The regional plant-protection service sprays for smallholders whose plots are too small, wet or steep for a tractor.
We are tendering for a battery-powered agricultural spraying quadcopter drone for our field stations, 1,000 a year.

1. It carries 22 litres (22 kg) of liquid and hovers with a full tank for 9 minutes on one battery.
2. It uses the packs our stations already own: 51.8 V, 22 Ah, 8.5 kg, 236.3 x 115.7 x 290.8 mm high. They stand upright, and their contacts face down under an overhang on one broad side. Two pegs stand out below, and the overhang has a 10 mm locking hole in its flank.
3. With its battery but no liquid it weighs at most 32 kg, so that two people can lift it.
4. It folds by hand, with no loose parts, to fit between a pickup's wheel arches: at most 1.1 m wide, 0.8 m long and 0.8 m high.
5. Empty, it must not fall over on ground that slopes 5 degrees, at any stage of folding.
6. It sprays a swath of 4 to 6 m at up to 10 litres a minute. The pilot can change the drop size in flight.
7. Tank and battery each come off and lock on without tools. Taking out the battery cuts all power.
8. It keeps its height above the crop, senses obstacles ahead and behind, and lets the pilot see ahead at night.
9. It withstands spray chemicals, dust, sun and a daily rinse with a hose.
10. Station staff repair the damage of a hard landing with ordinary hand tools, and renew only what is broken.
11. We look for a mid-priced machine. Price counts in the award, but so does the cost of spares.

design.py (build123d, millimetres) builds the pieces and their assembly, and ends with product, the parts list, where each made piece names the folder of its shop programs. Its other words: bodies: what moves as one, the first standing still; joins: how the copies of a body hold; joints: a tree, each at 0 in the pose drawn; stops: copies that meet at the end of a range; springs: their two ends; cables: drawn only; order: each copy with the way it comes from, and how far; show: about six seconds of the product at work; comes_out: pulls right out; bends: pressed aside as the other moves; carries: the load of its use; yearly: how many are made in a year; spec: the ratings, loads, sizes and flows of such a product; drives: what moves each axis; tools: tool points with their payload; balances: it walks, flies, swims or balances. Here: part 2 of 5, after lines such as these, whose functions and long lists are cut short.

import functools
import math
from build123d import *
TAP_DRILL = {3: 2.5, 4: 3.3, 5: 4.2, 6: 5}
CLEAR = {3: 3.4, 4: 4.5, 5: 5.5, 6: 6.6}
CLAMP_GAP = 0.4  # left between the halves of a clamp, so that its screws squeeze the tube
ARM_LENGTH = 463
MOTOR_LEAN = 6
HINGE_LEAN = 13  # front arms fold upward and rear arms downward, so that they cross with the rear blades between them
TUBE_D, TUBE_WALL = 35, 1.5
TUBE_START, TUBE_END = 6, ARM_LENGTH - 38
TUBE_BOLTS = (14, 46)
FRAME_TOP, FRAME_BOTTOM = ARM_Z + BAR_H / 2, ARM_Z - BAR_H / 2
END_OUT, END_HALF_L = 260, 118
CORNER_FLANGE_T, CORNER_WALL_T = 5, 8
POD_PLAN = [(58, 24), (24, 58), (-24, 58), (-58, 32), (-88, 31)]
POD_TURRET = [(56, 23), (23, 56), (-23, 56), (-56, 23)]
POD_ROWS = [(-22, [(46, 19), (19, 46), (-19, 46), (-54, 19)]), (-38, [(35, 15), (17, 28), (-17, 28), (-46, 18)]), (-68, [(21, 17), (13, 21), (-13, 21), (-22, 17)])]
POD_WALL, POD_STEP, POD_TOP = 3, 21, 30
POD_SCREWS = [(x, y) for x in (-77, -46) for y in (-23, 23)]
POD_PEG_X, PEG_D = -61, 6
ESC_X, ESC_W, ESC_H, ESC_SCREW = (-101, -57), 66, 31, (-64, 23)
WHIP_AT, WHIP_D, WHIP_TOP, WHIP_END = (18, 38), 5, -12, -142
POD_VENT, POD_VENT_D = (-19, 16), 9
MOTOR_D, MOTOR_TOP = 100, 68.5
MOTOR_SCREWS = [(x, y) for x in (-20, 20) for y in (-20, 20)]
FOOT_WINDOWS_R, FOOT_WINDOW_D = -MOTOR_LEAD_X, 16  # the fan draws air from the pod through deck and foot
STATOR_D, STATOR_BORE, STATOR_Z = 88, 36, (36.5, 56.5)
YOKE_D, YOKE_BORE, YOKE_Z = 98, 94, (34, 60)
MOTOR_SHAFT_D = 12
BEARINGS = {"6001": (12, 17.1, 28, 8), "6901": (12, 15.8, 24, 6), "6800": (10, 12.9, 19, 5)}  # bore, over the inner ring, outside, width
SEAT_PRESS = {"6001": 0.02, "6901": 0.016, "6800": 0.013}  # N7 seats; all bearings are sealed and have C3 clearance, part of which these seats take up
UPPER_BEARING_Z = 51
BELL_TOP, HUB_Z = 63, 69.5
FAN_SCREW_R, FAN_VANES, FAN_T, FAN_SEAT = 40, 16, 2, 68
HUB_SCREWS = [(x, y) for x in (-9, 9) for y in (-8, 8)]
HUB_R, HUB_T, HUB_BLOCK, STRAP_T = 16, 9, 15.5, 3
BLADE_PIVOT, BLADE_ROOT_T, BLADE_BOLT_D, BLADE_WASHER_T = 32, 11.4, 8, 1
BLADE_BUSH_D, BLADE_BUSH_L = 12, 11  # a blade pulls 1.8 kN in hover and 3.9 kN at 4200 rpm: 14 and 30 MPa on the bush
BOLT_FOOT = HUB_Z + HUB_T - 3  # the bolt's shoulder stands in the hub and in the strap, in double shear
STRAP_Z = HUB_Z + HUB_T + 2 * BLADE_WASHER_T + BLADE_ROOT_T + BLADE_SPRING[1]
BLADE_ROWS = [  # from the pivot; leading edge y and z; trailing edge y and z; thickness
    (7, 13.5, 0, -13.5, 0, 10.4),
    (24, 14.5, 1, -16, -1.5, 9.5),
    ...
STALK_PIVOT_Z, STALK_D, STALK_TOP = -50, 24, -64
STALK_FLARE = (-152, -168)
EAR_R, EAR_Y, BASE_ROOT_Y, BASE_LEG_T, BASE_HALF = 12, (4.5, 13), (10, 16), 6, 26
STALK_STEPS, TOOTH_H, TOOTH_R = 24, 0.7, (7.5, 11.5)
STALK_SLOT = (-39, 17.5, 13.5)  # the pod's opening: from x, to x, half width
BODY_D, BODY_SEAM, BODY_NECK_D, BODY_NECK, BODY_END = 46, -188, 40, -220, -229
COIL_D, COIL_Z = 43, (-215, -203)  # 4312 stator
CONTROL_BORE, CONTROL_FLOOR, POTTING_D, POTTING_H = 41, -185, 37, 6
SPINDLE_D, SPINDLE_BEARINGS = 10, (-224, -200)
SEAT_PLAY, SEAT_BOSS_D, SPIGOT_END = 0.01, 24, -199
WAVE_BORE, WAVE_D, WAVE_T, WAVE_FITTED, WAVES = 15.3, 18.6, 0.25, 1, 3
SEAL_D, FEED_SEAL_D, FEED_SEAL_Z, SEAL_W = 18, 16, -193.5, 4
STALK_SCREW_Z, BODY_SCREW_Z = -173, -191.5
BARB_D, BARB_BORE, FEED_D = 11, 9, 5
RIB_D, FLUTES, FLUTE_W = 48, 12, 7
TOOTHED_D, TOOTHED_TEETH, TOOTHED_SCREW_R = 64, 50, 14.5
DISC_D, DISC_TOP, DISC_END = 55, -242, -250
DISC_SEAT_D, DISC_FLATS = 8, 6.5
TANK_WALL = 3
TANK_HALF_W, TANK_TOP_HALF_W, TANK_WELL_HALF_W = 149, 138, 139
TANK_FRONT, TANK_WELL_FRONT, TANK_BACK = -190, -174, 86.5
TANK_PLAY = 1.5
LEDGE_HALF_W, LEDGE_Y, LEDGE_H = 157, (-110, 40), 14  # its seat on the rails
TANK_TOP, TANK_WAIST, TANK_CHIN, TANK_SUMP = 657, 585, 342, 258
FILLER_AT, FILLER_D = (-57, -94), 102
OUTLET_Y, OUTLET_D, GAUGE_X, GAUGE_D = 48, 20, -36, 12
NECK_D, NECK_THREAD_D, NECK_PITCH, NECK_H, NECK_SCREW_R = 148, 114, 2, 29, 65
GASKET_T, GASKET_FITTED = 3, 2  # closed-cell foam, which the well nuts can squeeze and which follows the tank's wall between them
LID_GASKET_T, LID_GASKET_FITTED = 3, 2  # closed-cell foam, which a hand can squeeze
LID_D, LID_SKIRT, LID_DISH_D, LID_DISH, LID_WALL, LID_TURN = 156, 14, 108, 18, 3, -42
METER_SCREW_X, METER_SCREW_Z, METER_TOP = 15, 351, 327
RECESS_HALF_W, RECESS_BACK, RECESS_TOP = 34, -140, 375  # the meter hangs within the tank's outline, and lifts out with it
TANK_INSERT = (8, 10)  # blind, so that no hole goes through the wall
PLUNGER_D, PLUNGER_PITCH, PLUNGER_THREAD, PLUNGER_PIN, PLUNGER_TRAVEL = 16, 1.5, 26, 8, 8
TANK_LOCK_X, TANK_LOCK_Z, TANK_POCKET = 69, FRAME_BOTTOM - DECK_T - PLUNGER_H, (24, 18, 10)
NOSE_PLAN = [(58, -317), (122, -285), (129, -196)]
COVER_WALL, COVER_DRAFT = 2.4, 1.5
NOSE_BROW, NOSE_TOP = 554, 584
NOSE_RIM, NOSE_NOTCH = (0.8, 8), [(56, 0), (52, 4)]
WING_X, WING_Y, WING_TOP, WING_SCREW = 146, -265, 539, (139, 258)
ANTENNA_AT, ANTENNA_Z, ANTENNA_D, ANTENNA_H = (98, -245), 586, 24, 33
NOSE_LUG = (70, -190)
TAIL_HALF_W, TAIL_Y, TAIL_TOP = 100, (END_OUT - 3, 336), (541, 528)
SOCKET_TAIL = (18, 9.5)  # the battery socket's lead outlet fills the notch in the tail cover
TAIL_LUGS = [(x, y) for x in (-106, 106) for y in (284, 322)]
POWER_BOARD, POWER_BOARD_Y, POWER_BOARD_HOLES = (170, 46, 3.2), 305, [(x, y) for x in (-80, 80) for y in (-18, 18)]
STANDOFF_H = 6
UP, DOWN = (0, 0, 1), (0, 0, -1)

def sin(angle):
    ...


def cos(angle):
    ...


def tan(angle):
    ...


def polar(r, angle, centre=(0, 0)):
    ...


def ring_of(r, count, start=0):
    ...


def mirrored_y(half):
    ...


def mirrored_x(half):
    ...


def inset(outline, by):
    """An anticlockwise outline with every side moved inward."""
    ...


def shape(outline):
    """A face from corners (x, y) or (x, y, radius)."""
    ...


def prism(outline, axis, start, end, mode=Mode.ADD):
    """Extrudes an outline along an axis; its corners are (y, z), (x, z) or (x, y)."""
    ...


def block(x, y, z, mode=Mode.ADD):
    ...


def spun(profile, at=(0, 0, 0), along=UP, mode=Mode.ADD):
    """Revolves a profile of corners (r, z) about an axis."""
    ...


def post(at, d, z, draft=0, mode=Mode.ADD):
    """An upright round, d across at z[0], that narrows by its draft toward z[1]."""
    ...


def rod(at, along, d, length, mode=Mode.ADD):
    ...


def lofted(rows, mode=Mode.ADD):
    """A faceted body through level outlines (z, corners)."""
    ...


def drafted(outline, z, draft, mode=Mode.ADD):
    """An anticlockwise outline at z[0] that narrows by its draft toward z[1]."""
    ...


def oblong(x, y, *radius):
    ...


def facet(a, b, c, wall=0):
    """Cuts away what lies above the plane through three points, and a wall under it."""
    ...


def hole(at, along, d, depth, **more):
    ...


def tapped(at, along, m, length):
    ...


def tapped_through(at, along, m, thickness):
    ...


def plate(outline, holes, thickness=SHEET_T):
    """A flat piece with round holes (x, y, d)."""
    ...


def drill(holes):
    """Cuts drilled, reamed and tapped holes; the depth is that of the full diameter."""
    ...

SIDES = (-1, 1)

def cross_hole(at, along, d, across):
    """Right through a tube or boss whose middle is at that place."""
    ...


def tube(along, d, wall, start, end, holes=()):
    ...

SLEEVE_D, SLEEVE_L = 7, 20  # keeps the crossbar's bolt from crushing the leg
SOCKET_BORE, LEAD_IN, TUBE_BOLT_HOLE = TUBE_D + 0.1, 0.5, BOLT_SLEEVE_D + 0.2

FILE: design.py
def arm_tube_holes(twist):
    """The peg holes stand at the motor's lean, the bolt holes at the hinge's."""
    return [*(cross_hole((x, 0, 0), DOWN, TUBE_BOLT_HOLE, TUBE_D) for x in TUBE_BOLTS), cross_hole((ARM_LENGTH + POD_PEG_X, 0, 0), (0, sin(twist), -cos(twist)), PEG_D, TUBE_D)]


def arm_tube(twist):
    return tube((1, 0, 0), TUBE_D, TUBE_WALL, TUBE_START, TUBE_END, arm_tube_holes(twist))


FRONT_TWIST, REAR_TWIST = HINGE_LEAN - MOTOR_LEAN, HINGE_LEAN + MOTOR_LEAN


def make_front_left_arm_tube():
    return arm_tube(FRONT_TWIST)


def make_front_right_arm_tube():
    return arm_tube(-FRONT_TWIST)


def make_rear_left_arm_tube():
    return arm_tube(REAR_TWIST)


def make_rear_right_arm_tube():
    return arm_tube(-REAR_TWIST)


# ---------------------------------------------------------------- motor pod


@functools.cache
def motor_base_body(wall=0):
    """The upper half of the pod, or the room inside it."""
    with BuildPart() as body:
        drafted(inset(mirrored_y(POD_PLAN), wall), (0, POD_STEP - wall), 2.5)
        turret = inset(mirrored_y(POD_TURRET), wall / 2 + bool(wall))
        drafted(turret, (POD_STEP - wall, POD_TOP - wall), 32)
    return body.part


def tube_seat():
    rod((POD_PLAN[-1][0] - 1, 0, 0), (1, 0, 0), TUBE_D, TUBE_END - ARM_LENGTH - POD_PLAN[-1][0] + 2, Mode.SUBTRACT)


def saddle_plan(x):
    return oblong((x - 1.2, x + 1.2), (-POD_SCREWS[1][1], POD_SCREWS[1][1]))


FOOT_WINDOWS = ring_of(FOOT_WINDOWS_R, 4)
POD_VENTS = [hole((POD_VENT[0], side * POD_PLAN[1][1], POD_VENT[1]), (0, -side, 0), POD_VENT_D, 9) for side in SIDES]


@functools.cache
def motor_base_openings():
    with BuildPart() as pins:
        deck = (POD_TOP + 1, POD_TOP - POD_WALL)
        for at in MOTOR_SCREWS:
            post(at, SLEEVE_D + 0.2, deck)
        post((0, 0), 22, deck)
        for at in FOOT_WINDOWS:
            post(at, FOOT_WINDOW_D, deck)
        for side in (-1, 1):
            post((ESC_SCREW[0], side * ESC_SCREW[1]), CLEAR[3], (POD_STEP + 1, POD_STEP - POD_WALL))
        drafted(oblong((-56.5, -43), (-18.4, 18.4)), (POD_TOP + 1, POD_STEP - POD_WALL + 1.5), 3)  # way for the controller's leads
    return pins.part


@functools.cache
def motor_base_moulding():
    ceiling = POD_STEP - POD_WALL
    with BuildPart() as base:
        add(motor_base_body())
        add(motor_base_body(POD_WALL), mode=Mode.SUBTRACT)
        for x, y in POD_SCREWS:
            root = ceiling + 1 if x < ESC_X[1] else POD_TOP - POD_WALL + 1
            post((x, y), 9, (0, root), -1)
            if x < ESC_X[1]:
                drafted(oblong((x - 3.5, x + 3.5), sorted((y, math.copysign(POD_PLAN[-1][1] - 1, y)))), (0, root), -1)
            if y > 0:
                drafted(saddle_plan(x), (0, root), -0.7)
        add(motor_base_body(), mode=Mode.INTERSECT)
        split(bisect_by=Plane.XY.offset(CLAMP_GAP))
        tube_seat()
        post((POD_PEG_X, 0), PEG_D - 0.1, (ceiling, ceiling - 3.5), 1)  # levels the motor on the tube
        for x, y in POD_SCREWS:
            depth = ceiling if x < ESC_X[1] else POD_TOP - POD_WALL - 0.5
            spun([(0, 0), (2.5, 0), (2.5, 8 + CLAMP_GAP), (2.2, depth), (0, depth)], (x, y, 0), mode=Mode.SUBTRACT)
        add(motor_base_openings(), mode=Mode.SUBTRACT)
    return base.part


def make_motor_base():
    with BuildPart() as base:
        add(motor_base_moulding())
        drill(POD_VENTS)
    return base.part


@functools.cache
def pod_shell_body(wall=0):
    """The lower half of the pod, or the room inside it."""
    plan, floor = mirrored_y(POD_PLAN), POD_ROWS[0][0] + wall
    keel = mirrored_y([(48, 20), (20, 48), (-20, 48), (-56, 21), (wall / 4 - 87, 20)])
    with BuildPart() as body:
        lofted([(0, inset(plan, wall)), (-8 + wall / 3, inset(plan, wall + 0.4)), (floor, inset(keel, wall * 0.7))])
        lofted([(z + wall * lift, inset(mirrored_y(half), wall * thick)) for (z, half), lift, thick in zip(POD_ROWS, (1, 0.4, 0), (0.6, 1, 1))])
    return body.part


@functools.cache
def pod_shell_openings():
    with BuildPart() as pins:
        drafted(oblong(STALK_SLOT[:2], (-STALK_SLOT[2], STALK_SLOT[2])), (POD_ROWS[2][0], POD_ROWS[0][0] - 6), -3)
        for at in POD_SCREWS:
            spun([(0, 0), (CLEAR[4] / 2, 0), (CLEAR[4] / 2, -4), (3.8, -4), (4.25, -45), (0, -45)], (*at, 0))
        for side in (-1, 1):
            spun([(0, WHIP_TOP), (WHIP_D / 2, WHIP_TOP), (WHIP_D / 2, WHIP_TOP - 5), (WHIP_D / 2 + 0.4, -45), (0, -45)], (WHIP_AT[0], side * WHIP_AT[1], 0))
    return pins.part


POD_SHELL_HOLES = [hole((0, side * 30, STALK_PIVOT_Z), (0, -side, 0), 13, 14) for side in (-1, 1)]


@functools.cache
def pod_shell_moulding():
    floor = POD_ROWS[0][0] + POD_WALL
    with BuildPart() as shell:
        add(pod_shell_body())
        add(pod_shell_body(POD_WALL), mode=Mode.SUBTRACT)
        for x, y in POD_SCREWS:
            post((x, y), 11.5, (0, -42), -1)
            if y > 0:
                drafted(saddle_plan(x), (0, -42), -0.5)
        for side in (-1, 1):
            post((WHIP_AT[0], side * WHIP_AT[1]), 9, (WHIP_TOP, -42), -1)
        add(pod_shell_body(), mode=Mode.INTERSECT)
        tube_seat()
        post((POD_PEG_X, 0), PEG_D - 0.1, (floor, floor + 4.5), 1)
        add(pod_shell_openings(), mode=Mode.SUBTRACT)
    return shell.part


def make_pod_shell():
    with BuildPart() as shell:
        add(pod_shell_moulding())
        for h in POD_SHELL_HOLES:
            rod(h["at"], h["along"], h["d"], h["depth"], Mode.SUBTRACT)
    return shell.part


# ---------------------------------------------------------------- propeller

BLADE_STATIONS = (1, 0.85, 0.65, 0.45, 0.28, 0.14, 0.05, 0.012)
BLADE_CAMBER, BLADE_LAND = 0.04, 0.8


def blade_point(row, s, side):
    """A point of the aerofoil, s of the chord behind the leading edge, on the upper (1) or lower (-1) skin or midway (0)."""
    x, lead_y, lead_z, trail_y, trail_z, thick = row
    half = 5 * thick * (0.2969 * math.sqrt(s) - 0.126 * s - 0.3516 * s**2 + 0.2843 * s**3 - 0.1036 * s**4) + BLADE_LAND / 2 * s  # NACA four-digit
    camber = 4 * BLADE_CAMBER * min(x / 100, 1) * (lead_y - trail_y) * s * (1 - s)
    return Vector(x, lead_y + (trail_y - lead_y) * s, lead_z + (trail_z - lead_z) * s + camber + side * half)


def blade_section(row):
    points = [*(blade_point(row, s, 1) for s in BLADE_STATIONS), blade_point(row, 0, 0), *(blade_point(row, s, -1) for s in reversed(BLADE_STATIONS))]
    steps = [*(-math.sqrt(s) for s in BLADE_STATIONS), 0, *(math.sqrt(s) for s in reversed(BLADE_STATIONS))]
    return Face(Wire([Edge.make_spline(points, parameters=steps), Edge.make_line(points[-1], points[0])]))


SHANK_GROOVES, GROOVE_W, EYE_GROOVE_R, EYE_WEB = (0.2, 0.34, 0.49, 0.68), 1.4, 11, 5  # they core the root out along the lines of its load


def shank_groove(s):
    """Sections of a groove under the shank, which grows shallow toward the fourth row."""
    tops = [blade_point(row, s, -below) for row, below in zip(BLADE_ROWS, (0.08, 0.12, 0.14, 0.45))]
    tops[0] = Vector(math.sqrt(EYE_GROOVE_R**2 - tops[0].Y ** 2), tops[0].Y, tops[0].Z)
    return [Pos(top) * (Plane.YZ * shape(mirrored_x([(GROOVE_W / 2 + 0.2, -7), (GROOVE_W / 2, 0)]))) for top in tops]


@functools.cache
def make_ccw_blade():
    half, bore = BLADE_ROOT_T / 2, BLADE_BUSH_D / 2
    with BuildPart() as blade:
        loft([blade_section(row) for row in BLADE_ROWS])
        spun([(bore, -half), (HUB_R - 0.2, -half), (HUB_R, 0), (HUB_R - 0.2, half), (bore, half)])
        block((-HUB_R, 0.5 - HUB_R), (-HUB_R, HUB_R), (-half, half), Mode.SUBTRACT)
        for s in SIDES:
            spun([(EYE_GROOVE_R + r, s * z) for r, z in mirrored_x([(GROOVE_W / 2, EYE_WEB / 2), (GROOVE_W / 2 + 0.2, half)])], mode=Mode.SUBTRACT)
        for s in SHANK_GROOVES:
            loft(shank_groove(s), ruled=True, mode=Mode.SUBTRACT)
    return blade.part


def make_cw_blade():
    with BuildPart() as blade:
        mirror(make_ccw_blade(), about=Plane.XZ)
    return blade.part


# ---------------------------------------------------------------- tank

TANK_INSERTS = [(s * METER_SCREW_X, RECESS_BACK, METER_SCREW_Z) for s in SIDES]


@functools.cache
def tank_body(wall=0):
    """The tank's outside, or the room inside it: a shoulder that lies on the rails, over a well that hangs between them."""
    front, back = TANK_FRONT + wall, TANK_BACK - wall
    with BuildPart() as shoulder:
        prism(inset(mirrored_x([(TANK_HALF_W, FRAME_TOP), (TANK_HALF_W, TANK_WAIST), (TANK_TOP_HALF_W, TANK_TOP)]), wall), "Y", front, back)
        facet((0, -6, TANK_TOP), (1, -6, TANK_TOP), (0, TANK_BACK, 620), wall)
        flute = inset(mirrored_x([(92, TANK_FRONT - 12), (30, TANK_FRONT + 11)]), -wall)
        prism(flute, "Z", FRAME_TOP, TANK_TOP, Mode.SUBTRACT)
        corners = [e for e in shoulder.edges() if abs(e.center().X) > 120 and abs(e.tangent_at(0).Z) > 0.9]
        fillet(corners, 30 - wall)
        fillet([e for e in shoulder.edges() if e.bounding_box().min.Z > TANK_WAIST + 20], 13 - wall)
        fillet(shoulder.edges().group_by(Axis.Z)[0], 5 - wall)
    with BuildPart() as well:
        side = [(TANK_WELL_FRONT, TANK_WAIST), (TANK_WELL_FRONT, TANK_CHIN), (10, TANK_SUMP), (TANK_BACK - 1, TANK_SUMP), (TANK_BACK - 1, TANK_WAIST)]
        prism(inset(side, wall), "X", wall - TANK_WELL_HALF_W, TANK_WELL_HALF_W - wall)
        for way in (-1, 1):
            split(bisect_by=Plane((way * 86, TANK_WELL_FRONT, TANK_CHIN), z_dir=(way * 10, -1.5, -6)).offset(-wall), keep=Keep.BOTTOM)
        fillet([e for e in well.edges() if e.center().Z < TANK_WAIST - 10], 16 - wall)
    with BuildPart() as seat:
        root, slope = TANK_HALF_W - 8, 22
        prism(inset(mirrored_x([(root, LEDGE_Y[0] - slope), (LEDGE_HALF_W, LEDGE_Y[0]), (LEDGE_HALF_W, LEDGE_Y[1]), (root, LEDGE_Y[1] + slope)]), wall), "Z", FRAME_TOP + wall, FRAME_TOP + LEDGE_H + slope - 2)
        for s in SIDES:
            facet(*((s * LEDGE_HALF_W, y, FRAME_TOP + LEDGE_H) for y in LEDGE_Y), (s * root, 0, FRAME_TOP + LEDGE_H + slope), wall)
        fillet([e for e in seat.edges() if max(abs(v.X) for v in e.vertices()) > TANK_HALF_W], 5 - wall)
    with BuildPart() as dents:
        prism(oblong((-RECESS_HALF_W - wall, RECESS_HALF_W + wall), (TANK_SUMP, RECESS_TOP + wall), 5 + wall), "Y", TANK_FRONT, RECESS_BACK + wall)
        (width, height, depth), sill = TANK_POCKET, TANK_LOCK_Z - PLUNGER_PIN / 2 - TANK_PLAY
        pocket = oblong((-TANK_LOCK_X - width / 2 - wall, width / 2 + wall - TANK_LOCK_X), (sill - wall, sill + height + wall), 4 + wall)
        prism(pocket, "Y", TANK_FRONT, TANK_WELL_FRONT + depth + wall)
        fillet([e for face in dents.faces().filter_by(Axis.Y) if face.center().Y > TANK_WELL_FRONT for e in face.edges()], 2 + wall)
    with BuildPart() as body:
        add(shoulder.part)
        add(well.part)
        add(seat.part)
        add(dents.part, mode=Mode.SUBTRACT)
        fillet(body.edges(Select.NEW), 3.5 - wall)
        for at in TANK_INSERTS:
            r, depth = TANK_INSERT[0] / 2 + wall, TANK_INSERT[1] + wall
            spun([(0, 0), (r, 0), (r, depth, *[wall] * bool(wall)), (0, depth)], at, (0, 1, 0), Mode.SUBTRACT)
        if wall:
            ledge = lambda by: oblong((wall - by - TANK_WELL_HALF_W, TANK_WELL_HALF_W - wall + by), (TANK_WELL_FRONT + wall - by, back - 2), 16 - wall + by)
            lofted([(FRAME_TOP + wall - 2, ledge(-0.2)), (FRAME_TOP + wall + 0.2, ledge(2))])
    return body.part


NECK_SCREWS, WELL_NUT_D = ring_of(NECK_SCREW_R, 6, 30), 8
TANK_HOLES = [
    *(hole((FILLER_AT[0] + x, FILLER_AT[1] + y, TANK_TOP), DOWN, WELL_NUT_D, 6) for x, y in NECK_SCREWS),
    hole((0, OUTLET_Y, TANK_SUMP), UP, OUTLET_D + 0.5, 6),
    hole((GAUGE_X, OUTLET_Y, TANK_SUMP), UP, GAUGE_D, 6),
]


def make_tank():
    with BuildPart() as tank:
        add(tank_body())
        add(tank_body(TANK_WALL), mode=Mode.SUBTRACT)
        post(FILLER_AT, FILLER_D, (TANK_TOP, TANK_TOP - 2 * TANK_WALL), mode=Mode.SUBTRACT)
        drill(TANK_HOLES)
    return tank.part


NECK_THREAD_Z, LID_THREAD_Z = (14, 5.5), (-24.5, -14.5)
BREATHER_AT, BREATHER_D, UMBRELLA_D = (0, 24), 6, 20  # the umbrella lies under the lid and lets air in through six holes
BREATHER_HOLES = [(BREATHER_AT, BREATHER_D), *((polar(6.5, angle, BREATHER_AT), 3) for angle in range(0, 360, 60))]


def filler_neck(stock):
    """A ring with two collars: the lid screws into the inner one, and seals on the outer one."""
    r, bore, core = NECK_D / 2, NECK_THREAD_D / 2 - stock, (NECK_THREAD_D - NECK_PITCH) / 2
    collar = [(bore, NECK_THREAD_Z[0]), *([] if stock else [(bore, NECK_THREAD_Z[1]), (core - 0.12, NECK_THREAD_Z[1])]), (core - 0.15, LID_WALL)]
    with BuildPart() as neck:
        spun([(FILLER_D / 2, 0), (r, 0), (r - 0.5, NECK_H), (r - 3.2, NECK_H), (r - 3.6, LID_WALL), (core + 3.8, LID_WALL), (core + 3.5, NECK_THREAD_Z[0]), *collar, (FILLER_D / 2, LID_WALL)])
        for at in NECK_SCREWS:
            post(at, 5, (0, LID_WALL), mode=Mode.SUBTRACT)
    return neck.part


def make_filler_neck():
    return filler_neck(0)


def tank_lid(stock):
    r, dish, plug = LID_D / 2, LID_DISH_D / 2, NECK_THREAD_D / 2
    thread = [(plug + 0.4, LID_THREAD_Z[1]), *([] if stock else [(plug, LID_THREAD_Z[1])]), (plug + stock, LID_THREAD_Z[0])]
    with BuildPart() as lid:
        spun([(0, LID_WALL - LID_DISH), (dish - 0.5, LID_WALL - LID_DISH, 2), (dish, LID_WALL + 4, 2), (dish + 8, LID_WALL + 4, 2), (dish + 11, LID_WALL), (r - 0.4, LID_WALL, 3), (r, -LID_SKIRT),
              (r - 2.8, -LID_SKIRT), (r - LID_WALL, 0), (dish + 9, 0), (dish + 6.5, 4), (dish + 3.8, 4), *thread, (dish - 0.3, LID_THREAD_Z[0]), (dish - 0.5, -LID_DISH), (0, -LID_DISH)])
        drafted(oblong((-dish - 1.5, dish + 1.5), (-6.1, 6.1)), (1 - LID_DISH, LID_WALL + 3.5), 3)
        drafted(oblong((1 - dish, dish - 1), (-3.4, 3.4)), (-LID_DISH, 3.5), 3, Mode.SUBTRACT)
        with BuildPart(mode=Mode.PRIVATE) as lug:
            drafted(oblong((dish + 7, r - 1.2), (-2, 2)), (1, LID_WALL + 8), 3)
        with PolarLocations(0, 6, 30):
            add(lug.part)
        for at, d in BREATHER_HOLES:
            post(at, d, (LID_WALL - LID_DISH, -LID_DISH), mode=Mode.SUBTRACT)
    return lid.part


def make_tank_lid():
    return tank_lid(0)


# ---------------------------------------------------------------- covers


def hood_profile(rise, wall):
    """The nose seen from the side: it curves from the brow up to the tank."""
    front, back = NOSE_PLAN[0][1], NOSE_PLAN[2][1]
    with BuildSketch(Plane.YZ) as profile:
        with BuildLine():
            roof = ThreePointArc((front, NOSE_BROW - 2 + rise / 2 - wall), ((front + back) / 2, NOSE_TOP - 9 + rise - wall), (back, NOSE_TOP + rise - wall))
            Polyline(roof @ 1, (back, FRAME_BOTTOM), (front, FRAME_BOTTOM), roof @ 0)
        make_face()
    return profile.sketch


@functools.cache
def canopy_body(wall=0):
    """The nose's outside, or the room inside it."""
    (brow_x, front), (cheek_x, cheek_y), (side_x, back) = NOSE_PLAN
    with BuildPart() as crest:
        extrude(hood_profile(5, wall), side_x, both=True)
        for s in (-1, 1):
            facet((s * 55, front, NOSE_BROW + 2), (s * 40, back, NOSE_TOP + 8), (s * 61, front, NOSE_BROW - 6), wall)
    with BuildPart() as body:
        extrude(hood_profile(0, wall), side_x + 1, both=True)
        add(crest.part)
        drafted(inset(mirrored_x(NOSE_PLAN), wall), (FRAME_BOTTOM, NOSE_TOP + 10), COVER_DRAFT, Mode.INTERSECT)
        for s in (-1, 1):
            facet((s * brow_x, front, NOSE_BROW - 4), (s * cheek_x, cheek_y, NOSE_BROW - 2), (s * 72, -285, 569), wall)
            facet((s * cheek_x, cheek_y, NOSE_BROW - 2), (s * side_x, back, 567), (s * 115, back, NOSE_TOP + 1), wall)
        panel = inset(mirrored_x([(41, 512), (56, NOSE_BROW + 6)]), -wall)
        with BuildPart(mode=Mode.SUBTRACT):
            prism(panel, "Y", front - 1, front + 12)
            drafted(inset(oblong((-100, 100), (front + 2, back)), wall), (FRAME_BOTTOM, NOSE_TOP), COVER_DRAFT, Mode.SUBTRACT)
        for s in (-1, 1):
            post((s * ANTENNA_AT[0], ANTENNA_AT[1]), ANTENNA_D + 6 - 2 * wall, (ANTENNA_Z - wall, NOSE_BROW), -8)
        drafted(inset(oblong((-WING_X, WING_X), (WING_Y, back - 2)), wall), (FRAME_TOP, WING_TOP - wall), 8)
        drafted(inset(mirrored_x(NOSE_PLAN), wall - NOSE_RIM[0]), (FRAME_BOTTOM, FRAME_BOTTOM + NOSE_RIM[1] - wall), COVER_DRAFT)
    return body.part


@functools.cache
def canopy_side_openings():
    """Where the frame's corners come out, under the wings, and the notch in the chin."""
    with BuildPart() as gaps:
        for x in ((-WING_X - 5, -118), (118, WING_X + 5)):
            drafted(oblong(x, (-END_OUT - CORNER_FLANGE_T - 3.5, NOSE_PLAN[2][1] + 6)), (FRAME_BOTTOM, FRAME_TOP), 3)
        prism(mirrored_x([(x, FRAME_BOTTOM + z) for x, z in NOSE_NOTCH]), "Y", NOSE_PLAN[0][1] - 3, NOSE_PLAN[0][1] + 5)
    return gaps.part


@functools.cache
def canopy_openings():
    with BuildPart() as pins:
        for s in (-1, 1):
            post((s * ANTENNA_AT[0], ANTENNA_AT[1]), 8.4, (ANTENNA_Z + 1, ANTENNA_Z - COVER_WALL))
            post((s * NOSE_LUG[0], NOSE_LUG[1]), 3.6, (FRAME_BOTTOM + COVER_WALL + 1, FRAME_BOTTOM))
            post((s * WING_SCREW[0], -WING_SCREW[1]), 3.6, (FRAME_TOP + 3, FRAME_TOP))
            post((s * WING_SCREW[0], -WING_SCREW[1]), 6.4, (FRAME_TOP + COVER_WALL, WING_TOP + 1), -2)
    return pins.part


def make_canopy():
    with BuildPart() as canopy:
        add(canopy_body())
        add(canopy_body(COVER_WALL), mode=Mode.SUBTRACT)
        add(canopy_side_openings(), mode=Mode.SUBTRACT)
        for s in (-1, 1):
            x = s * NOSE_LUG[0]
            drafted(oblong((x - 7, x + 7), (NOSE_PLAN[2][1] - 1, NOSE_LUG[1] + 5)), (FRAME_BOTTOM, FRAME_BOTTOM + COVER_WALL), 2)
            post((s * WING_SCREW[0], -WING_SCREW[1]), 10, (FRAME_TOP, WING_TOP - 1), -2)
        add(canopy_openings(), mode=Mode.SUBTRACT)
    return canopy.part


@functools.cache
def tail_cover_body(wall=0):
    with BuildPart() as body:
        plan = mirrored_x([(TAIL_HALF_W, TAIL_Y[0]), (TAIL_HALF_W, TAIL_Y[1] - 8), (TAIL_HALF_W - 8, TAIL_Y[1])])
        drafted(inset(plan, wall), (FRAME_BOTTOM, TAIL_TOP[0] - wall), COVER_DRAFT)
        facet((0, 292, TAIL_TOP[0]), (1, 292, TAIL_TOP[0]), (0, TAIL_Y[1], TAIL_TOP[1]), wall)
    return body.part


@functools.cache
def tail_cover_room():
    """Three ribs hang from the roof, one between each plus and minus terminal."""
    row, foot = POWER_BOARD_Y + TERMINAL_Y, FRAME_BOTTOM + STANDOFF_H + POWER_BOARD[2] + 2
    with BuildPart() as room:
        add(tail_cover_body(COVER_WALL))
        for x in (sum(pair) / 2 for pair in TERMINAL_X.values()):
            drafted(oblong((x - 1.05, x + 1.05), (row - 16, row + 9)), (TAIL_TOP[0], foot), 0.6, Mode.SUBTRACT)
    return room.part


@functools.cache
def tail_cover_openings():
    """Room for the end member and the battery socket."""
    with BuildPart() as gaps:
        drafted(oblong((-TAIL_HALF_W - 5, TAIL_HALF_W + 5), (TAIL_Y[0] - 5, END_OUT + CORNER_FLANGE_T + 2.5)), (FRAME_BOTTOM, FRAME_TOP + 0.5), 3)
        drafted(oblong((-SOCKET_TAIL[0] - 1.2, SOCKET_TAIL[0] + 1.2), (TAIL_Y[0] - 2, END_OUT + 4)), (FRAME_TOP, FRAME_TOP + SOCKET_TAIL[1] + 0.3), 3)
    return gaps.part


def make_tail_cover():
    with BuildPart() as cover:
        add(tail_cover_body())
        for x, y in TAIL_LUGS:
            drafted(oblong((x - 7, x + 7), (y - 5, y + 5)), (FRAME_BOTTOM, FRAME_BOTTOM + COVER_WALL), 2)
            post((x, y), 3.6, (FRAME_BOTTOM, FRAME_BOTTOM + COVER_WALL), mode=Mode.SUBTRACT)
        add(tail_cover_room(), mode=Mode.SUBTRACT)
        add(tail_cover_openings(), mode=Mode.SUBTRACT)
    return cover.part


NECK_GASKET, LID_GASKET = (FILLER_D + 1, 117), (NECK_D - 12, LID_D - 2 * LID_WALL + 0.6)


def gasket(bore, outside, thickness):
    return tube(UP, outside, (outside - bore) / 2, 0, thickness)


def make_neck_gasket():
    return gasket(*NECK_GASKET, GASKET_T)


def make_lid_gasket():
    return gasket(*LID_GASKET, LID_GASKET_T)


# ---------------------------------------------------------------- lift motor and blade hub

FOOT_R, FOOT_T, FOOT_BOSS, FOOT_TOP, FOOT_LIP_D = 48, 3, 6, 58.5, 20
FOOT_SEAT_D = STATOR_BORE - 0.06
FOOT_HOLES = [tapped_through((x, y, POD_TOP), UP, 4, FOOT_BOSS) for x, y in MOTOR_SCREWS]
LOWER_BEARING_TOP, UPPER_BEARING_TOP = POD_TOP + BEARINGS["6001"][3], UPPER_BEARING_Z + BEARINGS["6901"][3]
LOWER_SEAT_R, UPPER_SEAT_R, SEAT_R = ((BEARINGS[size][2] - press) / 2 for size, press in SEAT_PRESS.items())
FOOT_BORE = [
    (LOWER_SEAT_R + LEAD_IN, POD_TOP), (LOWER_SEAT_R, POD_TOP + LEAD_IN), (LOWER_SEAT_R, LOWER_BEARING_TOP),
    (UPPER_SEAT_R + LEAD_IN, LOWER_BEARING_TOP), (UPPER_SEAT_R, LOWER_BEARING_TOP + LEAD_IN), (UPPER_SEAT_R, UPPER_BEARING_TOP),
    (FOOT_LIP_D / 2, UPPER_BEARING_TOP), (FOOT_LIP_D / 2, FOOT_TOP),
]
FOOT_SEAT = [(FOOT_SEAT_D / 2 - LEAD_IN, FOOT_TOP), (FOOT_SEAT_D / 2, FOOT_TOP - LEAD_IN), (FOOT_SEAT_D / 2, STATOR_Z[0]), (19.8, STATOR_Z[0])]


def motor_foot(bore, seat, stock=0):
    """Die-cast, with the bore and the stator's seat as turned or as cast."""
    deck = POD_TOP + FOOT_T
    with BuildPart() as foot:
        spun([*bore, *seat, (20, deck, 1), (FOOT_R + 0.6 * stock, deck), (FOOT_R + stock, POD_TOP - stock)])
        for at in MOTOR_SCREWS:
            post(at, 9.5, (deck, POD_TOP + FOOT_BOSS), 5)
        for at in FOOT_WINDOWS:
            post(at, FOOT_WINDOW_D, (deck, POD_TOP - 1), 6, Mode.SUBTRACT)
    return foot.part


def make_motor_foot():
    with BuildPart() as foot:
        add(motor_foot(FOOT_BORE, FOOT_SEAT))
        drill(FOOT_HOLES)
    return foot.part


BELL_WINDOWS, BELL_WINDOW_D, BELL_HUB_R = ring_of(29, 8, 22.5), 16, 16.5
BELL_MOUTH = [(MOTOR_SHAFT_D / 2 + LEAD_IN, HUB_Z), (MOTOR_SHAFT_D / 2, HUB_Z - 2 * LEAD_IN)]
FAN_SCREWS = ring_of(FAN_SCREW_R, 4, 45)
BELL_HOLES = [*(tapped_through((x, y, HUB_Z), DOWN, 4, HUB_Z - YOKE_Z[1]) for x, y in HUB_SCREWS), *(tapped_through((x, y, BELL_TOP), DOWN, 3, BELL_TOP - YOKE_Z[1]) for x, y in FAN_SCREWS)]


def motor_bell(stock):
    """Die-cast, with stock on the bore, both ends of the hub and the magnet ring's spigot."""
    low, under, bore, spigot = UPPER_BEARING_TOP, YOKE_Z[1], MOTOR_SHAFT_D / 2, YOKE_BORE / 2
    mouth = [(bore - 0.6 * stock, HUB_Z + stock)] if stock else BELL_MOUTH
    with BuildPart() as bell:
        spun([(bore - 2 * stock, low - stock), (7.6, low - stock), (7.9, under, 0.8), (43.7, under, 0.8), (44, low - stock), (spigot + stock, low - stock), (spigot + 1.5 * stock, under - stock),
              (YOKE_D / 2 + stock, under - stock), (YOKE_D / 2 + 0.6 * stock, BELL_TOP), (BELL_HUB_R + 0.4, BELL_TOP, 1), (BELL_HUB_R, HUB_Z + stock), *mouth])
        for at in BELL_WINDOWS:
            post(at, BELL_WINDOW_D, (BELL_TOP, under), 6, Mode.SUBTRACT)
        for pocket, screw in zip(ring_of(11.5, 4), HUB_SCREWS):
            post(pocket, 6.5, (HUB_Z + 1, BELL_TOP), 4, Mode.SUBTRACT)
            post(screw, TAP_DRILL[4], (HUB_Z + 1, BELL_TOP), 3.5, Mode.SUBTRACT)
    return bell.part


def make_motor_bell():
    with BuildPart() as bell:
        add(motor_bell(0))
        drill(BELL_HOLES)
    return bell.part


SHAFT_END, SHAFT_HEAD_D, SHAFT_HEAD_T, SHAFT_PRESS = POD_TOP + 0.5, 15, 2, 0.03
MOTOR_SHAFT = [
    (MOTOR_SHAFT_D / 2 - LEAD_IN, SHAFT_END), (MOTOR_SHAFT_D / 2, SHAFT_END + LEAD_IN), (MOTOR_SHAFT_D / 2, UPPER_BEARING_TOP), ((MOTOR_SHAFT_D + SHAFT_PRESS) / 2, UPPER_BEARING_TOP + 1),
    ((MOTOR_SHAFT_D + SHAFT_PRESS) / 2, HUB_Z), (SHAFT_HEAD_D / 2 - 0.02, HUB_Z), (SHAFT_HEAD_D / 2 - 0.02, HUB_Z + SHAFT_HEAD_T - LEAD_IN), (SHAFT_HEAD_D / 2 - LEAD_IN, HUB_Z + SHAFT_HEAD_T),
]
MOTOR_SHAFT_HOLE = tapped((0, 0, SHAFT_END), UP, 5, 10)


def make_motor_shaft():
    with BuildPart() as shaft:
        spun([(0, SHAFT_END), *MOTOR_SHAFT, (0, HUB_Z + SHAFT_HEAD_T)])
        drill([MOTOR_SHAFT_HOLE])
    return shaft.part


SPACER_D, SPACER_BORE = 15.5, 12.2


def make_bearing_spacer():
    return tube(UP, SPACER_D, (SPACER_D - SPACER_BORE) / 2, LOWER_BEARING_TOP, UPPER_BEARING_Z)


FAN_EYE_R = 18


def make_fan_cover():
    under = MOTOR_TOP - FAN_T
    with BuildPart() as vane:
        drafted(oblong((36, YOKE_D / 2 - 0.3), (-1, 1)), (under + 0.5, BELL_TOP), 1)
    with BuildPart() as cover:
        spun([(FAN_EYE_R, under), (MOTOR_D / 2, under), (MOTOR_D / 2, MOTOR_TOP - 0.6), (44, MOTOR_TOP), (FAN_EYE_R, MOTOR_TOP)])
        with PolarLocations(0, FAN_VANES, 180 / FAN_VANES):
            add(vane.part)
        for at in FAN_SCREWS:
            post(at, 7, (under, BELL_TOP), 1)
            post(at, 6.2, (FAN_SEAT, MOTOR_TOP), -5, Mode.SUBTRACT)
            post(at, CLEAR[3], (MOTOR_TOP, BELL_TOP), mode=Mode.SUBTRACT)
    return cover.part


def make_propeller_hub():
    with BuildPart() as hub:
        with BuildSketch(Plane.XY.offset(HUB_Z)):
            SlotCenterToCenter(2 * BLADE_PIVOT, 2 * HUB_R)
        extrude(amount=HUB_T)
        block((-HUB_BLOCK, HUB_BLOCK), (-HUB_R, HUB_R), (HUB_Z, STRAP_Z))
        post((0, 0), SHAFT_HEAD_D, (HUB_Z, STRAP_Z), mode=Mode.SUBTRACT)
        for at in HUB_SCREWS:
            post(at, CLEAR[4], (HUB_Z, STRAP_Z), mode=Mode.SUBTRACT)
        for s in SIDES:
            post((s * BLADE_PIVOT, 0), 6, (HUB_Z, STRAP_Z), mode=Mode.SUBTRACT)
            post((s * BLADE_PIVOT, 0), BLADE_BOLT_D, (BOLT_FOOT, STRAP_Z), mode=Mode.SUBTRACT)
    return hub.part


STRAP_OUTLINE = oblong((-BLADE_PIVOT - 14, BLADE_PIVOT + 14), (-HUB_R, HUB_R), 15)
STRAP_HOLES = [*((x, y, CLEAR[4]) for x, y in HUB_SCREWS), (0, 0, 10)]
STRAP_PIVOTS = [hole((s * BLADE_PIVOT, 0, STRAP_T), DOWN, BLADE_BOLT_D - 0.2, STRAP_T + 2, ream=BLADE_BOLT_D + 0.05) for s in SIDES]


def make_hub_strap():
    with BuildPart() as strap:
        plate(STRAP_OUTLINE, STRAP_HOLES, STRAP_T)
        drill(STRAP_PIVOTS)
    return strap.part


# ---------------------------------------------------------------- stalk and atomizer

BASE_TOP, BASE_FLANGE_T, BASE_END_R, BASE_SHOULDER = POD_TOP - POD_WALL, 3, 12, -15
BASE_BACK = EAR_Y[1] + BASE_LEG_T
STALK_BASE_PROFILE = [
    (-BASE_HALF, BASE_TOP), (-BASE_HALF, BASE_TOP - BASE_FLANGE_T), (BASE_ROOT_Y[0], BASE_TOP - BASE_FLANGE_T, 1), (BASE_ROOT_Y[0], STALK_PIVOT_Z + 30),
    (EAR_Y[1] + 1, STALK_PIVOT_Z + 20), (EAR_Y[1] + 1, STALK_PIVOT_Z + EAR_R + 0.5), (EAR_Y[1], STALK_PIVOT_Z + EAR_R), (EAR_Y[1], STALK_PIVOT_Z - BASE_END_R),
    (BASE_BACK - 1, STALK_PIVOT_Z - BASE_END_R), (BASE_BACK, STALK_PIVOT_Z - 7), (BASE_BACK, STALK_PIVOT_Z + 22), (BASE_ROOT_Y[1], BASE_SHOULDER),
    (BASE_ROOT_Y[1], BASE_TOP - BASE_FLANGE_T), (BASE_HALF, BASE_TOP - BASE_FLANGE_T), (BASE_HALF, BASE_TOP),
]
STALK_BASE_HOLES = [hole((0, 0, BASE_TOP), DOWN, 16, 4), *(hole((x, y, BASE_TOP), DOWN, CLEAR[4], 4) for x, y in MOTOR_SCREWS)]
KNOB_HOLE_D = 6.2


def face_teeth(count, span, height, mode):
    """Radial ridges or grooves of 90 degrees round the stalk's pivot."""
    tooth = Pos(Z=span[0]) * shape([(-height, 0), (height, 0), (0, height)])
    extrude([Pos(0, EAR_Y[1], STALK_PIVOT_Z) * Rot(Y=360 * k / count) * tooth for k in range(count)], span[1] - span[0], mode=mode)


GROOVE_R, GROOVE_RECESS_D = (6, 17), 14


def make_stalk_base():
    with BuildPart() as base:
        prism(STALK_BASE_PROFILE, "X", -BASE_HALF, BASE_HALF)
        for s in SIDES:
            block((s * BASE_END_R, s * BASE_HALF), (-BASE_HALF, BASE_HALF), (STALK_PIVOT_Z - BASE_END_R, BASE_SHOULDER), Mode.SUBTRACT)
        rod((0, EAR_Y[1], STALK_PIVOT_Z), (0, 1, 0), KNOB_HOLE_D, BASE_LEG_T, Mode.SUBTRACT)
        rod((0, EAR_Y[1], STALK_PIVOT_Z), (0, 1, 0), GROOVE_RECESS_D, 1, Mode.SUBTRACT)
        face_teeth(STALK_STEPS, GROOVE_R, TOOTH_H, Mode.SUBTRACT)
        drill(STALK_BASE_HOLES)
    return base.part


def radial(z, d, start):
    """Three places round a body, each with its way in."""
    return [((*polar(d / 2, angle), z), (*polar(-1, angle), 0)) for angle in range(start, start + 360, 120)]


STALK_SPIGOT_D, STALK_END, STALK_BORE = CONTROL_BORE - 0.2, -178, 17.4
STALK_INSIDE = [(STALK_BORE / 2, STALK_TOP), (STALK_BORE / 2 + 0.9, STALK_FLARE[0] - 1), (17.4, STALK_FLARE[1] + 4), (17.7, STALK_END)]
STALK_BOSS_R, STALK_BOSS_W = 13.4, 6
STALK_HOLES = [hole(at, way, 2.3, 7.5) for at, way in radial(STALK_SCREW_Z, STALK_SPIGOT_D, 30)]
EAR_INSERT = (7, 8)  # M6 heat-set insert
EAR_POCKET = [(0, 0), (1.3, 0), (1.1, 4.6), (0, 4.6)]  # pockets core the ear out
EAR_POCKETS = [(x, EAR_Y[0], STALK_PIVOT_Z + z) for x, z in [*ring_of(8.2, 8, 22.5), (-7.5, -9), (7.5, -9)]]


def stalk_mouth(y):
    """The height of the tube's upper end, which slopes by the mould's draft."""
    return STALK_TOP - 1 + y * tan(4)

@functools.cache
def stalk_moulding():
    with BuildPart() as boss:
        drafted(oblong((STALK_BOSS_R, 18.5), (-STALK_BOSS_W / 2, STALK_BOSS_W / 2)), (STALK_FLARE[0], STALK_SCREW_Z - 2.6), 1)
    with BuildPart() as core:
        spun([(0, STALK_TOP), *STALK_INSIDE, (0, STALK_END)])
        with PolarLocations(0, 3, 30):
            add(boss.part, mode=Mode.SUBTRACT)
        prism([(EAR_Y[0], STALK_TOP), (EAR_Y[0] + 0.1, STALK_TOP - 2), (STALK_D / 2, STALK_TOP - 13), (STALK_D / 2, STALK_TOP)], "X", -STALK_D, STALK_D, Mode.SUBTRACT)
    with BuildPart() as stalk:
        spun([(0, STALK_TOP), (STALK_D / 2, STALK_TOP), (STALK_D / 2, STALK_FLARE[0], 4), (20, STALK_FLARE[1] + 7, 6), (BODY_D / 2 - 0.5, STALK_FLARE[1] + 2), (BODY_D / 2 - 0.5, STALK_FLARE[1]),
              (STALK_SPIGOT_D / 2, STALK_FLARE[1]), (STALK_SPIGOT_D / 2, STALK_END + LEAD_IN), (STALK_SPIGOT_D / 2 - LEAD_IN, STALK_END), (0, STALK_END)])
        facet(*((x, y, stalk_mouth(y)) for x, y in ((0, 0), (1, 0), (0, 1))))
        spun([(0, EAR_Y[0]), (EAR_R, EAR_Y[0]), (EAR_R - 0.2, EAR_Y[1]), (0, EAR_Y[1])], (0, 0, STALK_PIVOT_Z), (0, 1, 0))
        loft([Plane.XZ.offset(-y) * shape(oblong((-half, half), (STALK_TOP - reach, STALK_PIVOT_Z))) for y, half, reach in ((EAR_Y[0], 10.6, 14), (EAR_Y[1] - 0.2, 10.4, 2))])
        add(core.part, mode=Mode.SUBTRACT)
        for at in EAR_POCKETS:
            spun(EAR_POCKET, at, (0, 1, 0), Mode.SUBTRACT)
        for x in (-6.5, 0, 6.5):
            spun(EAR_POCKET, (x, EAR_Y[1], STALK_TOP), (0, -1, 0), Mode.SUBTRACT)
        rod((0, 0, STALK_PIVOT_Z), (0, 1, 0), EAR_INSERT[0], EAR_Y[1], Mode.SUBTRACT)
        face_teeth(STALK_STEPS // 2, TOOTH_R, TOOTH_H - 0.05, Mode.ADD)
    return stalk.part


def make_stalk():
    with BuildPart() as stalk:
        add(stalk_moulding())
        drill(STALK_HOLES)
    return stalk.part


SEAT_W, SPINDLE_RELIEF_R, BARB_STEM_D = BEARINGS["6800"][3], FEED_SEAL_D / 2, 9
FEED_SEAL_TOP = FEED_SEAL_Z + SEAL_W
ORING, ORING_GROOVE, ORING_GROOVE_D = (40, 1.5), (-197.5, -195.5), 40.6
BODY_MOUTH_D, BODY_MOUTH_END = 43.8, BODY_SCREW_Z - 2.5  # wider than the O-ring, which passes the screw holes untouched
CONTROL_SPIGOT_R, CONTROL_STEP_R = (d / 2 - 0.025 for d in (COIL_D, BODY_MOUTH_D))
SLIDING_SEAT_R, WAVE_Z = (BEARINGS["6800"][2] + SEAT_PLAY) / 2, SPINDLE_BEARINGS[1] + SEAT_W
CONTROL_SPIGOT = [
    (SEAT_BOSS_D / 2 - 0.3, SPINDLE_BEARINGS[1]), (SEAT_BOSS_D / 2, SPINDLE_BEARINGS[1] + 0.3), (SEAT_BOSS_D / 2, SPIGOT_END), (CONTROL_SPIGOT_R - LEAD_IN, SPIGOT_END), (CONTROL_SPIGOT_R, SPIGOT_END + LEAD_IN),
    (CONTROL_SPIGOT_R, BODY_MOUTH_END), (CONTROL_STEP_R, BODY_MOUTH_END + LEAD_IN), (CONTROL_STEP_R, BODY_SEAM), (RIB_D / 2 - 0.3, BODY_SEAM), (RIB_D / 2, BODY_SEAM + 0.3), (RIB_D / 2, STALK_FLARE[1]),
]
CONTROL_ROOM = [(CONTROL_BORE / 2 + LEAD_IN, STALK_FLARE[1]), (CONTROL_BORE / 2, STALK_FLARE[1] - LEAD_IN), (CONTROL_BORE / 2, CONTROL_FLOOR), (BARB_STEM_D / 2, CONTROL_FLOOR)]
CONTROL_SEAT = [
    (SLIDING_SEAT_R + LEAD_IN, SPINDLE_BEARINGS[1]), (SLIDING_SEAT_R, SPINDLE_BEARINGS[1] + LEAD_IN), (SLIDING_SEAT_R, WAVE_Z + WAVE_FITTED), (SPINDLE_RELIEF_R + 0.3, WAVE_Z + WAVE_FITTED),
    (SPINDLE_RELIEF_R, FEED_SEAL_Z), (SPINDLE_RELIEF_R, FEED_SEAL_TOP), (6, FEED_SEAL_TOP), (6, FEED_SEAL_TOP + 1), (BARB_STEM_D / 2, FEED_SEAL_TOP + 1),
]
PHASE_HOLE = (0, -15.5)  # the potted controller is bonded over it, and seals it
CONTROL_HOLES = [
    *(tapped(at, way, 3, 6) for at, way in radial(BODY_SCREW_Z, BODY_MOUTH_D, 90)),
    *(hole(at, way, 3.2, 4) for at, way in radial(STALK_SCREW_Z, BODY_D, 30)),
    *(hole(at, way, 3, 4) for at, way in radial(CONTROL_FLOOR + 1.6, BODY_D, 30)),  # they air and drain the controller's room
    hole((*PHASE_HOLE, CONTROL_FLOOR), DOWN, 4, 15),
]


@functools.cache
def flutes():
    """Cooling flutes down the body; the screws' heads sit on their floors."""
    with BuildPart() as grooves:
        with Locations((0, 0, BODY_END)), PolarLocations(BODY_D / 2, FLUTES):
            Box(RIB_D - BODY_D, FLUTE_W, STALK_FLARE[1] - BODY_END, align=(Align.MIN, Align.CENTER, Align.MIN))
    return grooves.part


def make_controller_housing():
    with BuildPart() as housing:
        spun([*CONTROL_SPIGOT, *CONTROL_ROOM, *reversed(CONTROL_SEAT)])
        spun(oblong((ORING_GROOVE_D / 2, BODY_D / 2), ORING_GROOVE), mode=Mode.SUBTRACT)
        add(flutes(), mode=Mode.SUBTRACT)
        drill(CONTROL_HOLES)
    return housing.part


BODY_OUTSIDE = [(RIB_D / 2 - 0.3, BODY_SEAM), (RIB_D / 2, BODY_SEAM - 0.3), (RIB_D / 2, BODY_NECK + 1), (BODY_NECK_D / 2, BODY_NECK - 3), (BODY_NECK_D / 2, BODY_END + LEAD_IN), (BODY_NECK_D / 2 - LEAD_IN, BODY_END)]
BODY_INSIDE = [
    (BODY_MOUTH_D / 2 + 0.3, BODY_SEAM), (BODY_MOUTH_D / 2, BODY_SEAM - LEAD_IN), (BODY_MOUTH_D / 2, BODY_MOUTH_END), (COIL_D / 2, BODY_MOUTH_END - 1),
    (COIL_D / 2, COIL_Z[0]), (20, COIL_Z[0]), (20, SPINDLE_BEARINGS[0] + SEAT_W), (SEAT_R + LEAD_IN, SPINDLE_BEARINGS[0] + SEAT_W),
    (SEAT_R, SPINDLE_BEARINGS[0] + SEAT_W - LEAD_IN), (SEAT_R, SPINDLE_BEARINGS[0]), (SPINDLE_RELIEF_R, SPINDLE_BEARINGS[0]),
]
SEAL_SEAT = [(SEAL_D / 2 + LEAD_IN, BODY_END), (SEAL_D / 2, BODY_END + LEAD_IN), (SEAL_D / 2, BODY_END + SEAL_W), (SPINDLE_RELIEF_R, BODY_END + SEAL_W)]
TOOTHED_SCREWS = ring_of(TOOTHED_SCREW_R, 3)
BODY_HOLES = [*(hole(at, way, CLEAR[3], 3) for at, way in radial(BODY_SCREW_Z, BODY_D, 90)), *(tapped((x, y, BODY_END), UP, 3, 6.5) for x, y in TOOTHED_SCREWS)]


def make_atomizer_housing():
    with BuildPart() as housing:
        spun([*BODY_OUTSIDE, *SEAL_SEAT, *reversed(BODY_INSIDE)])
        add(flutes(), mode=Mode.SUBTRACT)
        drill(BODY_HOLES)
    return housing.part


SPINDLE_TOP, SPINDLE_END, SPINDLE_COLLAR_D, JET_Z = FEED_SEAL_TOP + 0.5, DISC_END + 2.5, 12.5, -237
SPINDLE_LOWER = [(DISC_SEAT_D / 2 - LEAD_IN, SPINDLE_END), (DISC_SEAT_D / 2 - 0.05, SPINDLE_END + LEAD_IN), (DISC_SEAT_D / 2 - 0.05, DISC_TOP), (SPINDLE_D / 2 - 0.3, DISC_TOP), (SPINDLE_D / 2, DISC_TOP + 1),
                 (SPINDLE_D / 2, SPINDLE_BEARINGS[0] + SEAT_W), (SPINDLE_COLLAR_D / 2, SPINDLE_BEARINGS[0] + SEAT_W)]
SPINDLE_UPPER = [(SPINDLE_D / 2 - LEAD_IN, SPINDLE_TOP), (SPINDLE_D / 2, SPINDLE_TOP - LEAD_IN), (SPINDLE_D / 2, SPINDLE_BEARINGS[1]), (SPINDLE_COLLAR_D / 2, SPINDLE_BEARINGS[1])]
SPINDLE_BORE = hole((0, 0, SPINDLE_TOP), DOWN, FEED_D + 1.8, SPINDLE_TOP - JET_Z + 0.5)
SPINDLE_THREAD = hole((0, 0, SPINDLE_END), UP, TAP_DRILL[3], 6.2, tap=3, tap_depth=5.3)
SPINDLE_JETS = [cross_hole((0, 0, JET_Z), way, 3, SPINDLE_D) for way in ((1, 0, 0), (0, 1, 0))]


def make_atomizer_shaft():  # hollow: the liquid cools it and leaves through the cross holes
    with BuildPart() as shaft:
        spun([(0, SPINDLE_END), *SPINDLE_LOWER, *reversed(SPINDLE_UPPER), (0, SPINDLE_TOP)])
        for s in SIDES:
            block((-SPINDLE_D, SPINDLE_D), (s * DISC_FLATS / 2, s * SPINDLE_D), (SPINDLE_END, DISC_TOP), Mode.SUBTRACT)
        drill([SPINDLE_BORE, SPINDLE_THREAD, *SPINDLE_JETS])
    return shaft.part


BARB_TOP, BARB_END, BARB_DEPTH = -164, FEED_SEAL_TOP + 1, 14
BARB_STEM = [(BARB_STEM_D / 2 - 0.3, BARB_END), (BARB_STEM_D / 2 - 0.03, BARB_END + LEAD_IN), (BARB_STEM_D / 2 - 0.03, CONTROL_FLOOR), (6.5, CONTROL_FLOOR), (6.5, CONTROL_FLOOR + 3)]
BARB_NOSE = [(BARB_D / 2 - 0.3, BARB_TOP), (BARB_D / 2 + 0.3, BARB_TOP - 4), (BARB_D / 2, BARB_TOP - 5.5), (BARB_D / 2, CONTROL_FLOOR + 3)]
BARB_HOLES = [hole((0, 0, BARB_END), UP, FEED_D - 0.1, BARB_TOP - BARB_END + 1, ream=FEED_D + 0.05), hole((0, 0, BARB_TOP), DOWN, BARB_BORE, BARB_DEPTH)]


def make_inlet_barb():
    with BuildPart() as barb:
        spun([(0, BARB_END), *BARB_STEM, *reversed(BARB_NOSE), (0, BARB_TOP)])
        drill(BARB_HOLES)
    return barb.part


FEED_WALL, FEED_Z = 0.5, (JET_Z + 2, CONTROL_FLOOR + 5)
DRIP_VALVE_L, ORIFICE_D = 12, 3  # in the barb: it shuts when the pump stops, and its orifice shares the flow evenly between front and rear


def make_feed_tube():
    return tube(UP, FEED_D, FEED_WALL, *FEED_Z)


DISC_T, TOOTHED_EYE_R, TOOTHED_RIM = 2.5, 6.5, BODY_END - 5


def make_toothed_disc():
    """It stands still; drops from the spinning disc break on its teeth."""
    r, rim = TOOTHED_D / 2, TOOTHED_RIM
    with BuildPart() as tooth:
        drafted(oblong((r - 3, r - 0.4), (-0.9, 0.9)), (rim - 1, DISC_TOP - 1), 1)
    with BuildPart() as disc:
        spun([(TOOTHED_EYE_R, BODY_END), (BODY_NECK_D / 2, BODY_END), (r - 3, rim), (r, rim), (r, rim - DISC_T), (r - 4, rim - DISC_T), (BODY_NECK_D / 2 - 1, BODY_END - DISC_T), (TOOTHED_EYE_R, BODY_END - DISC_T)])
        with PolarLocations(0, TOOTHED_TEETH):
            add(tooth.part)
        for at in TOOTHED_SCREWS:
            post(at, CLEAR[3], (BODY_END, BODY_END - DISC_T), mode=Mode.SUBTRACT)
    return disc.part


DISC_HUB_END = DISC_END + 2


@functools.cache
def disc_seat():
    with BuildPart() as seat:
        post((0, 0), DISC_SEAT_D, (DISC_HUB_END, DISC_TOP))
        block((-SPINDLE_D, SPINDLE_D), (-DISC_FLATS / 2 - 0.05, DISC_FLATS / 2 + 0.05), (DISC_HUB_END, DISC_TOP), Mode.INTERSECT)
    return seat.part
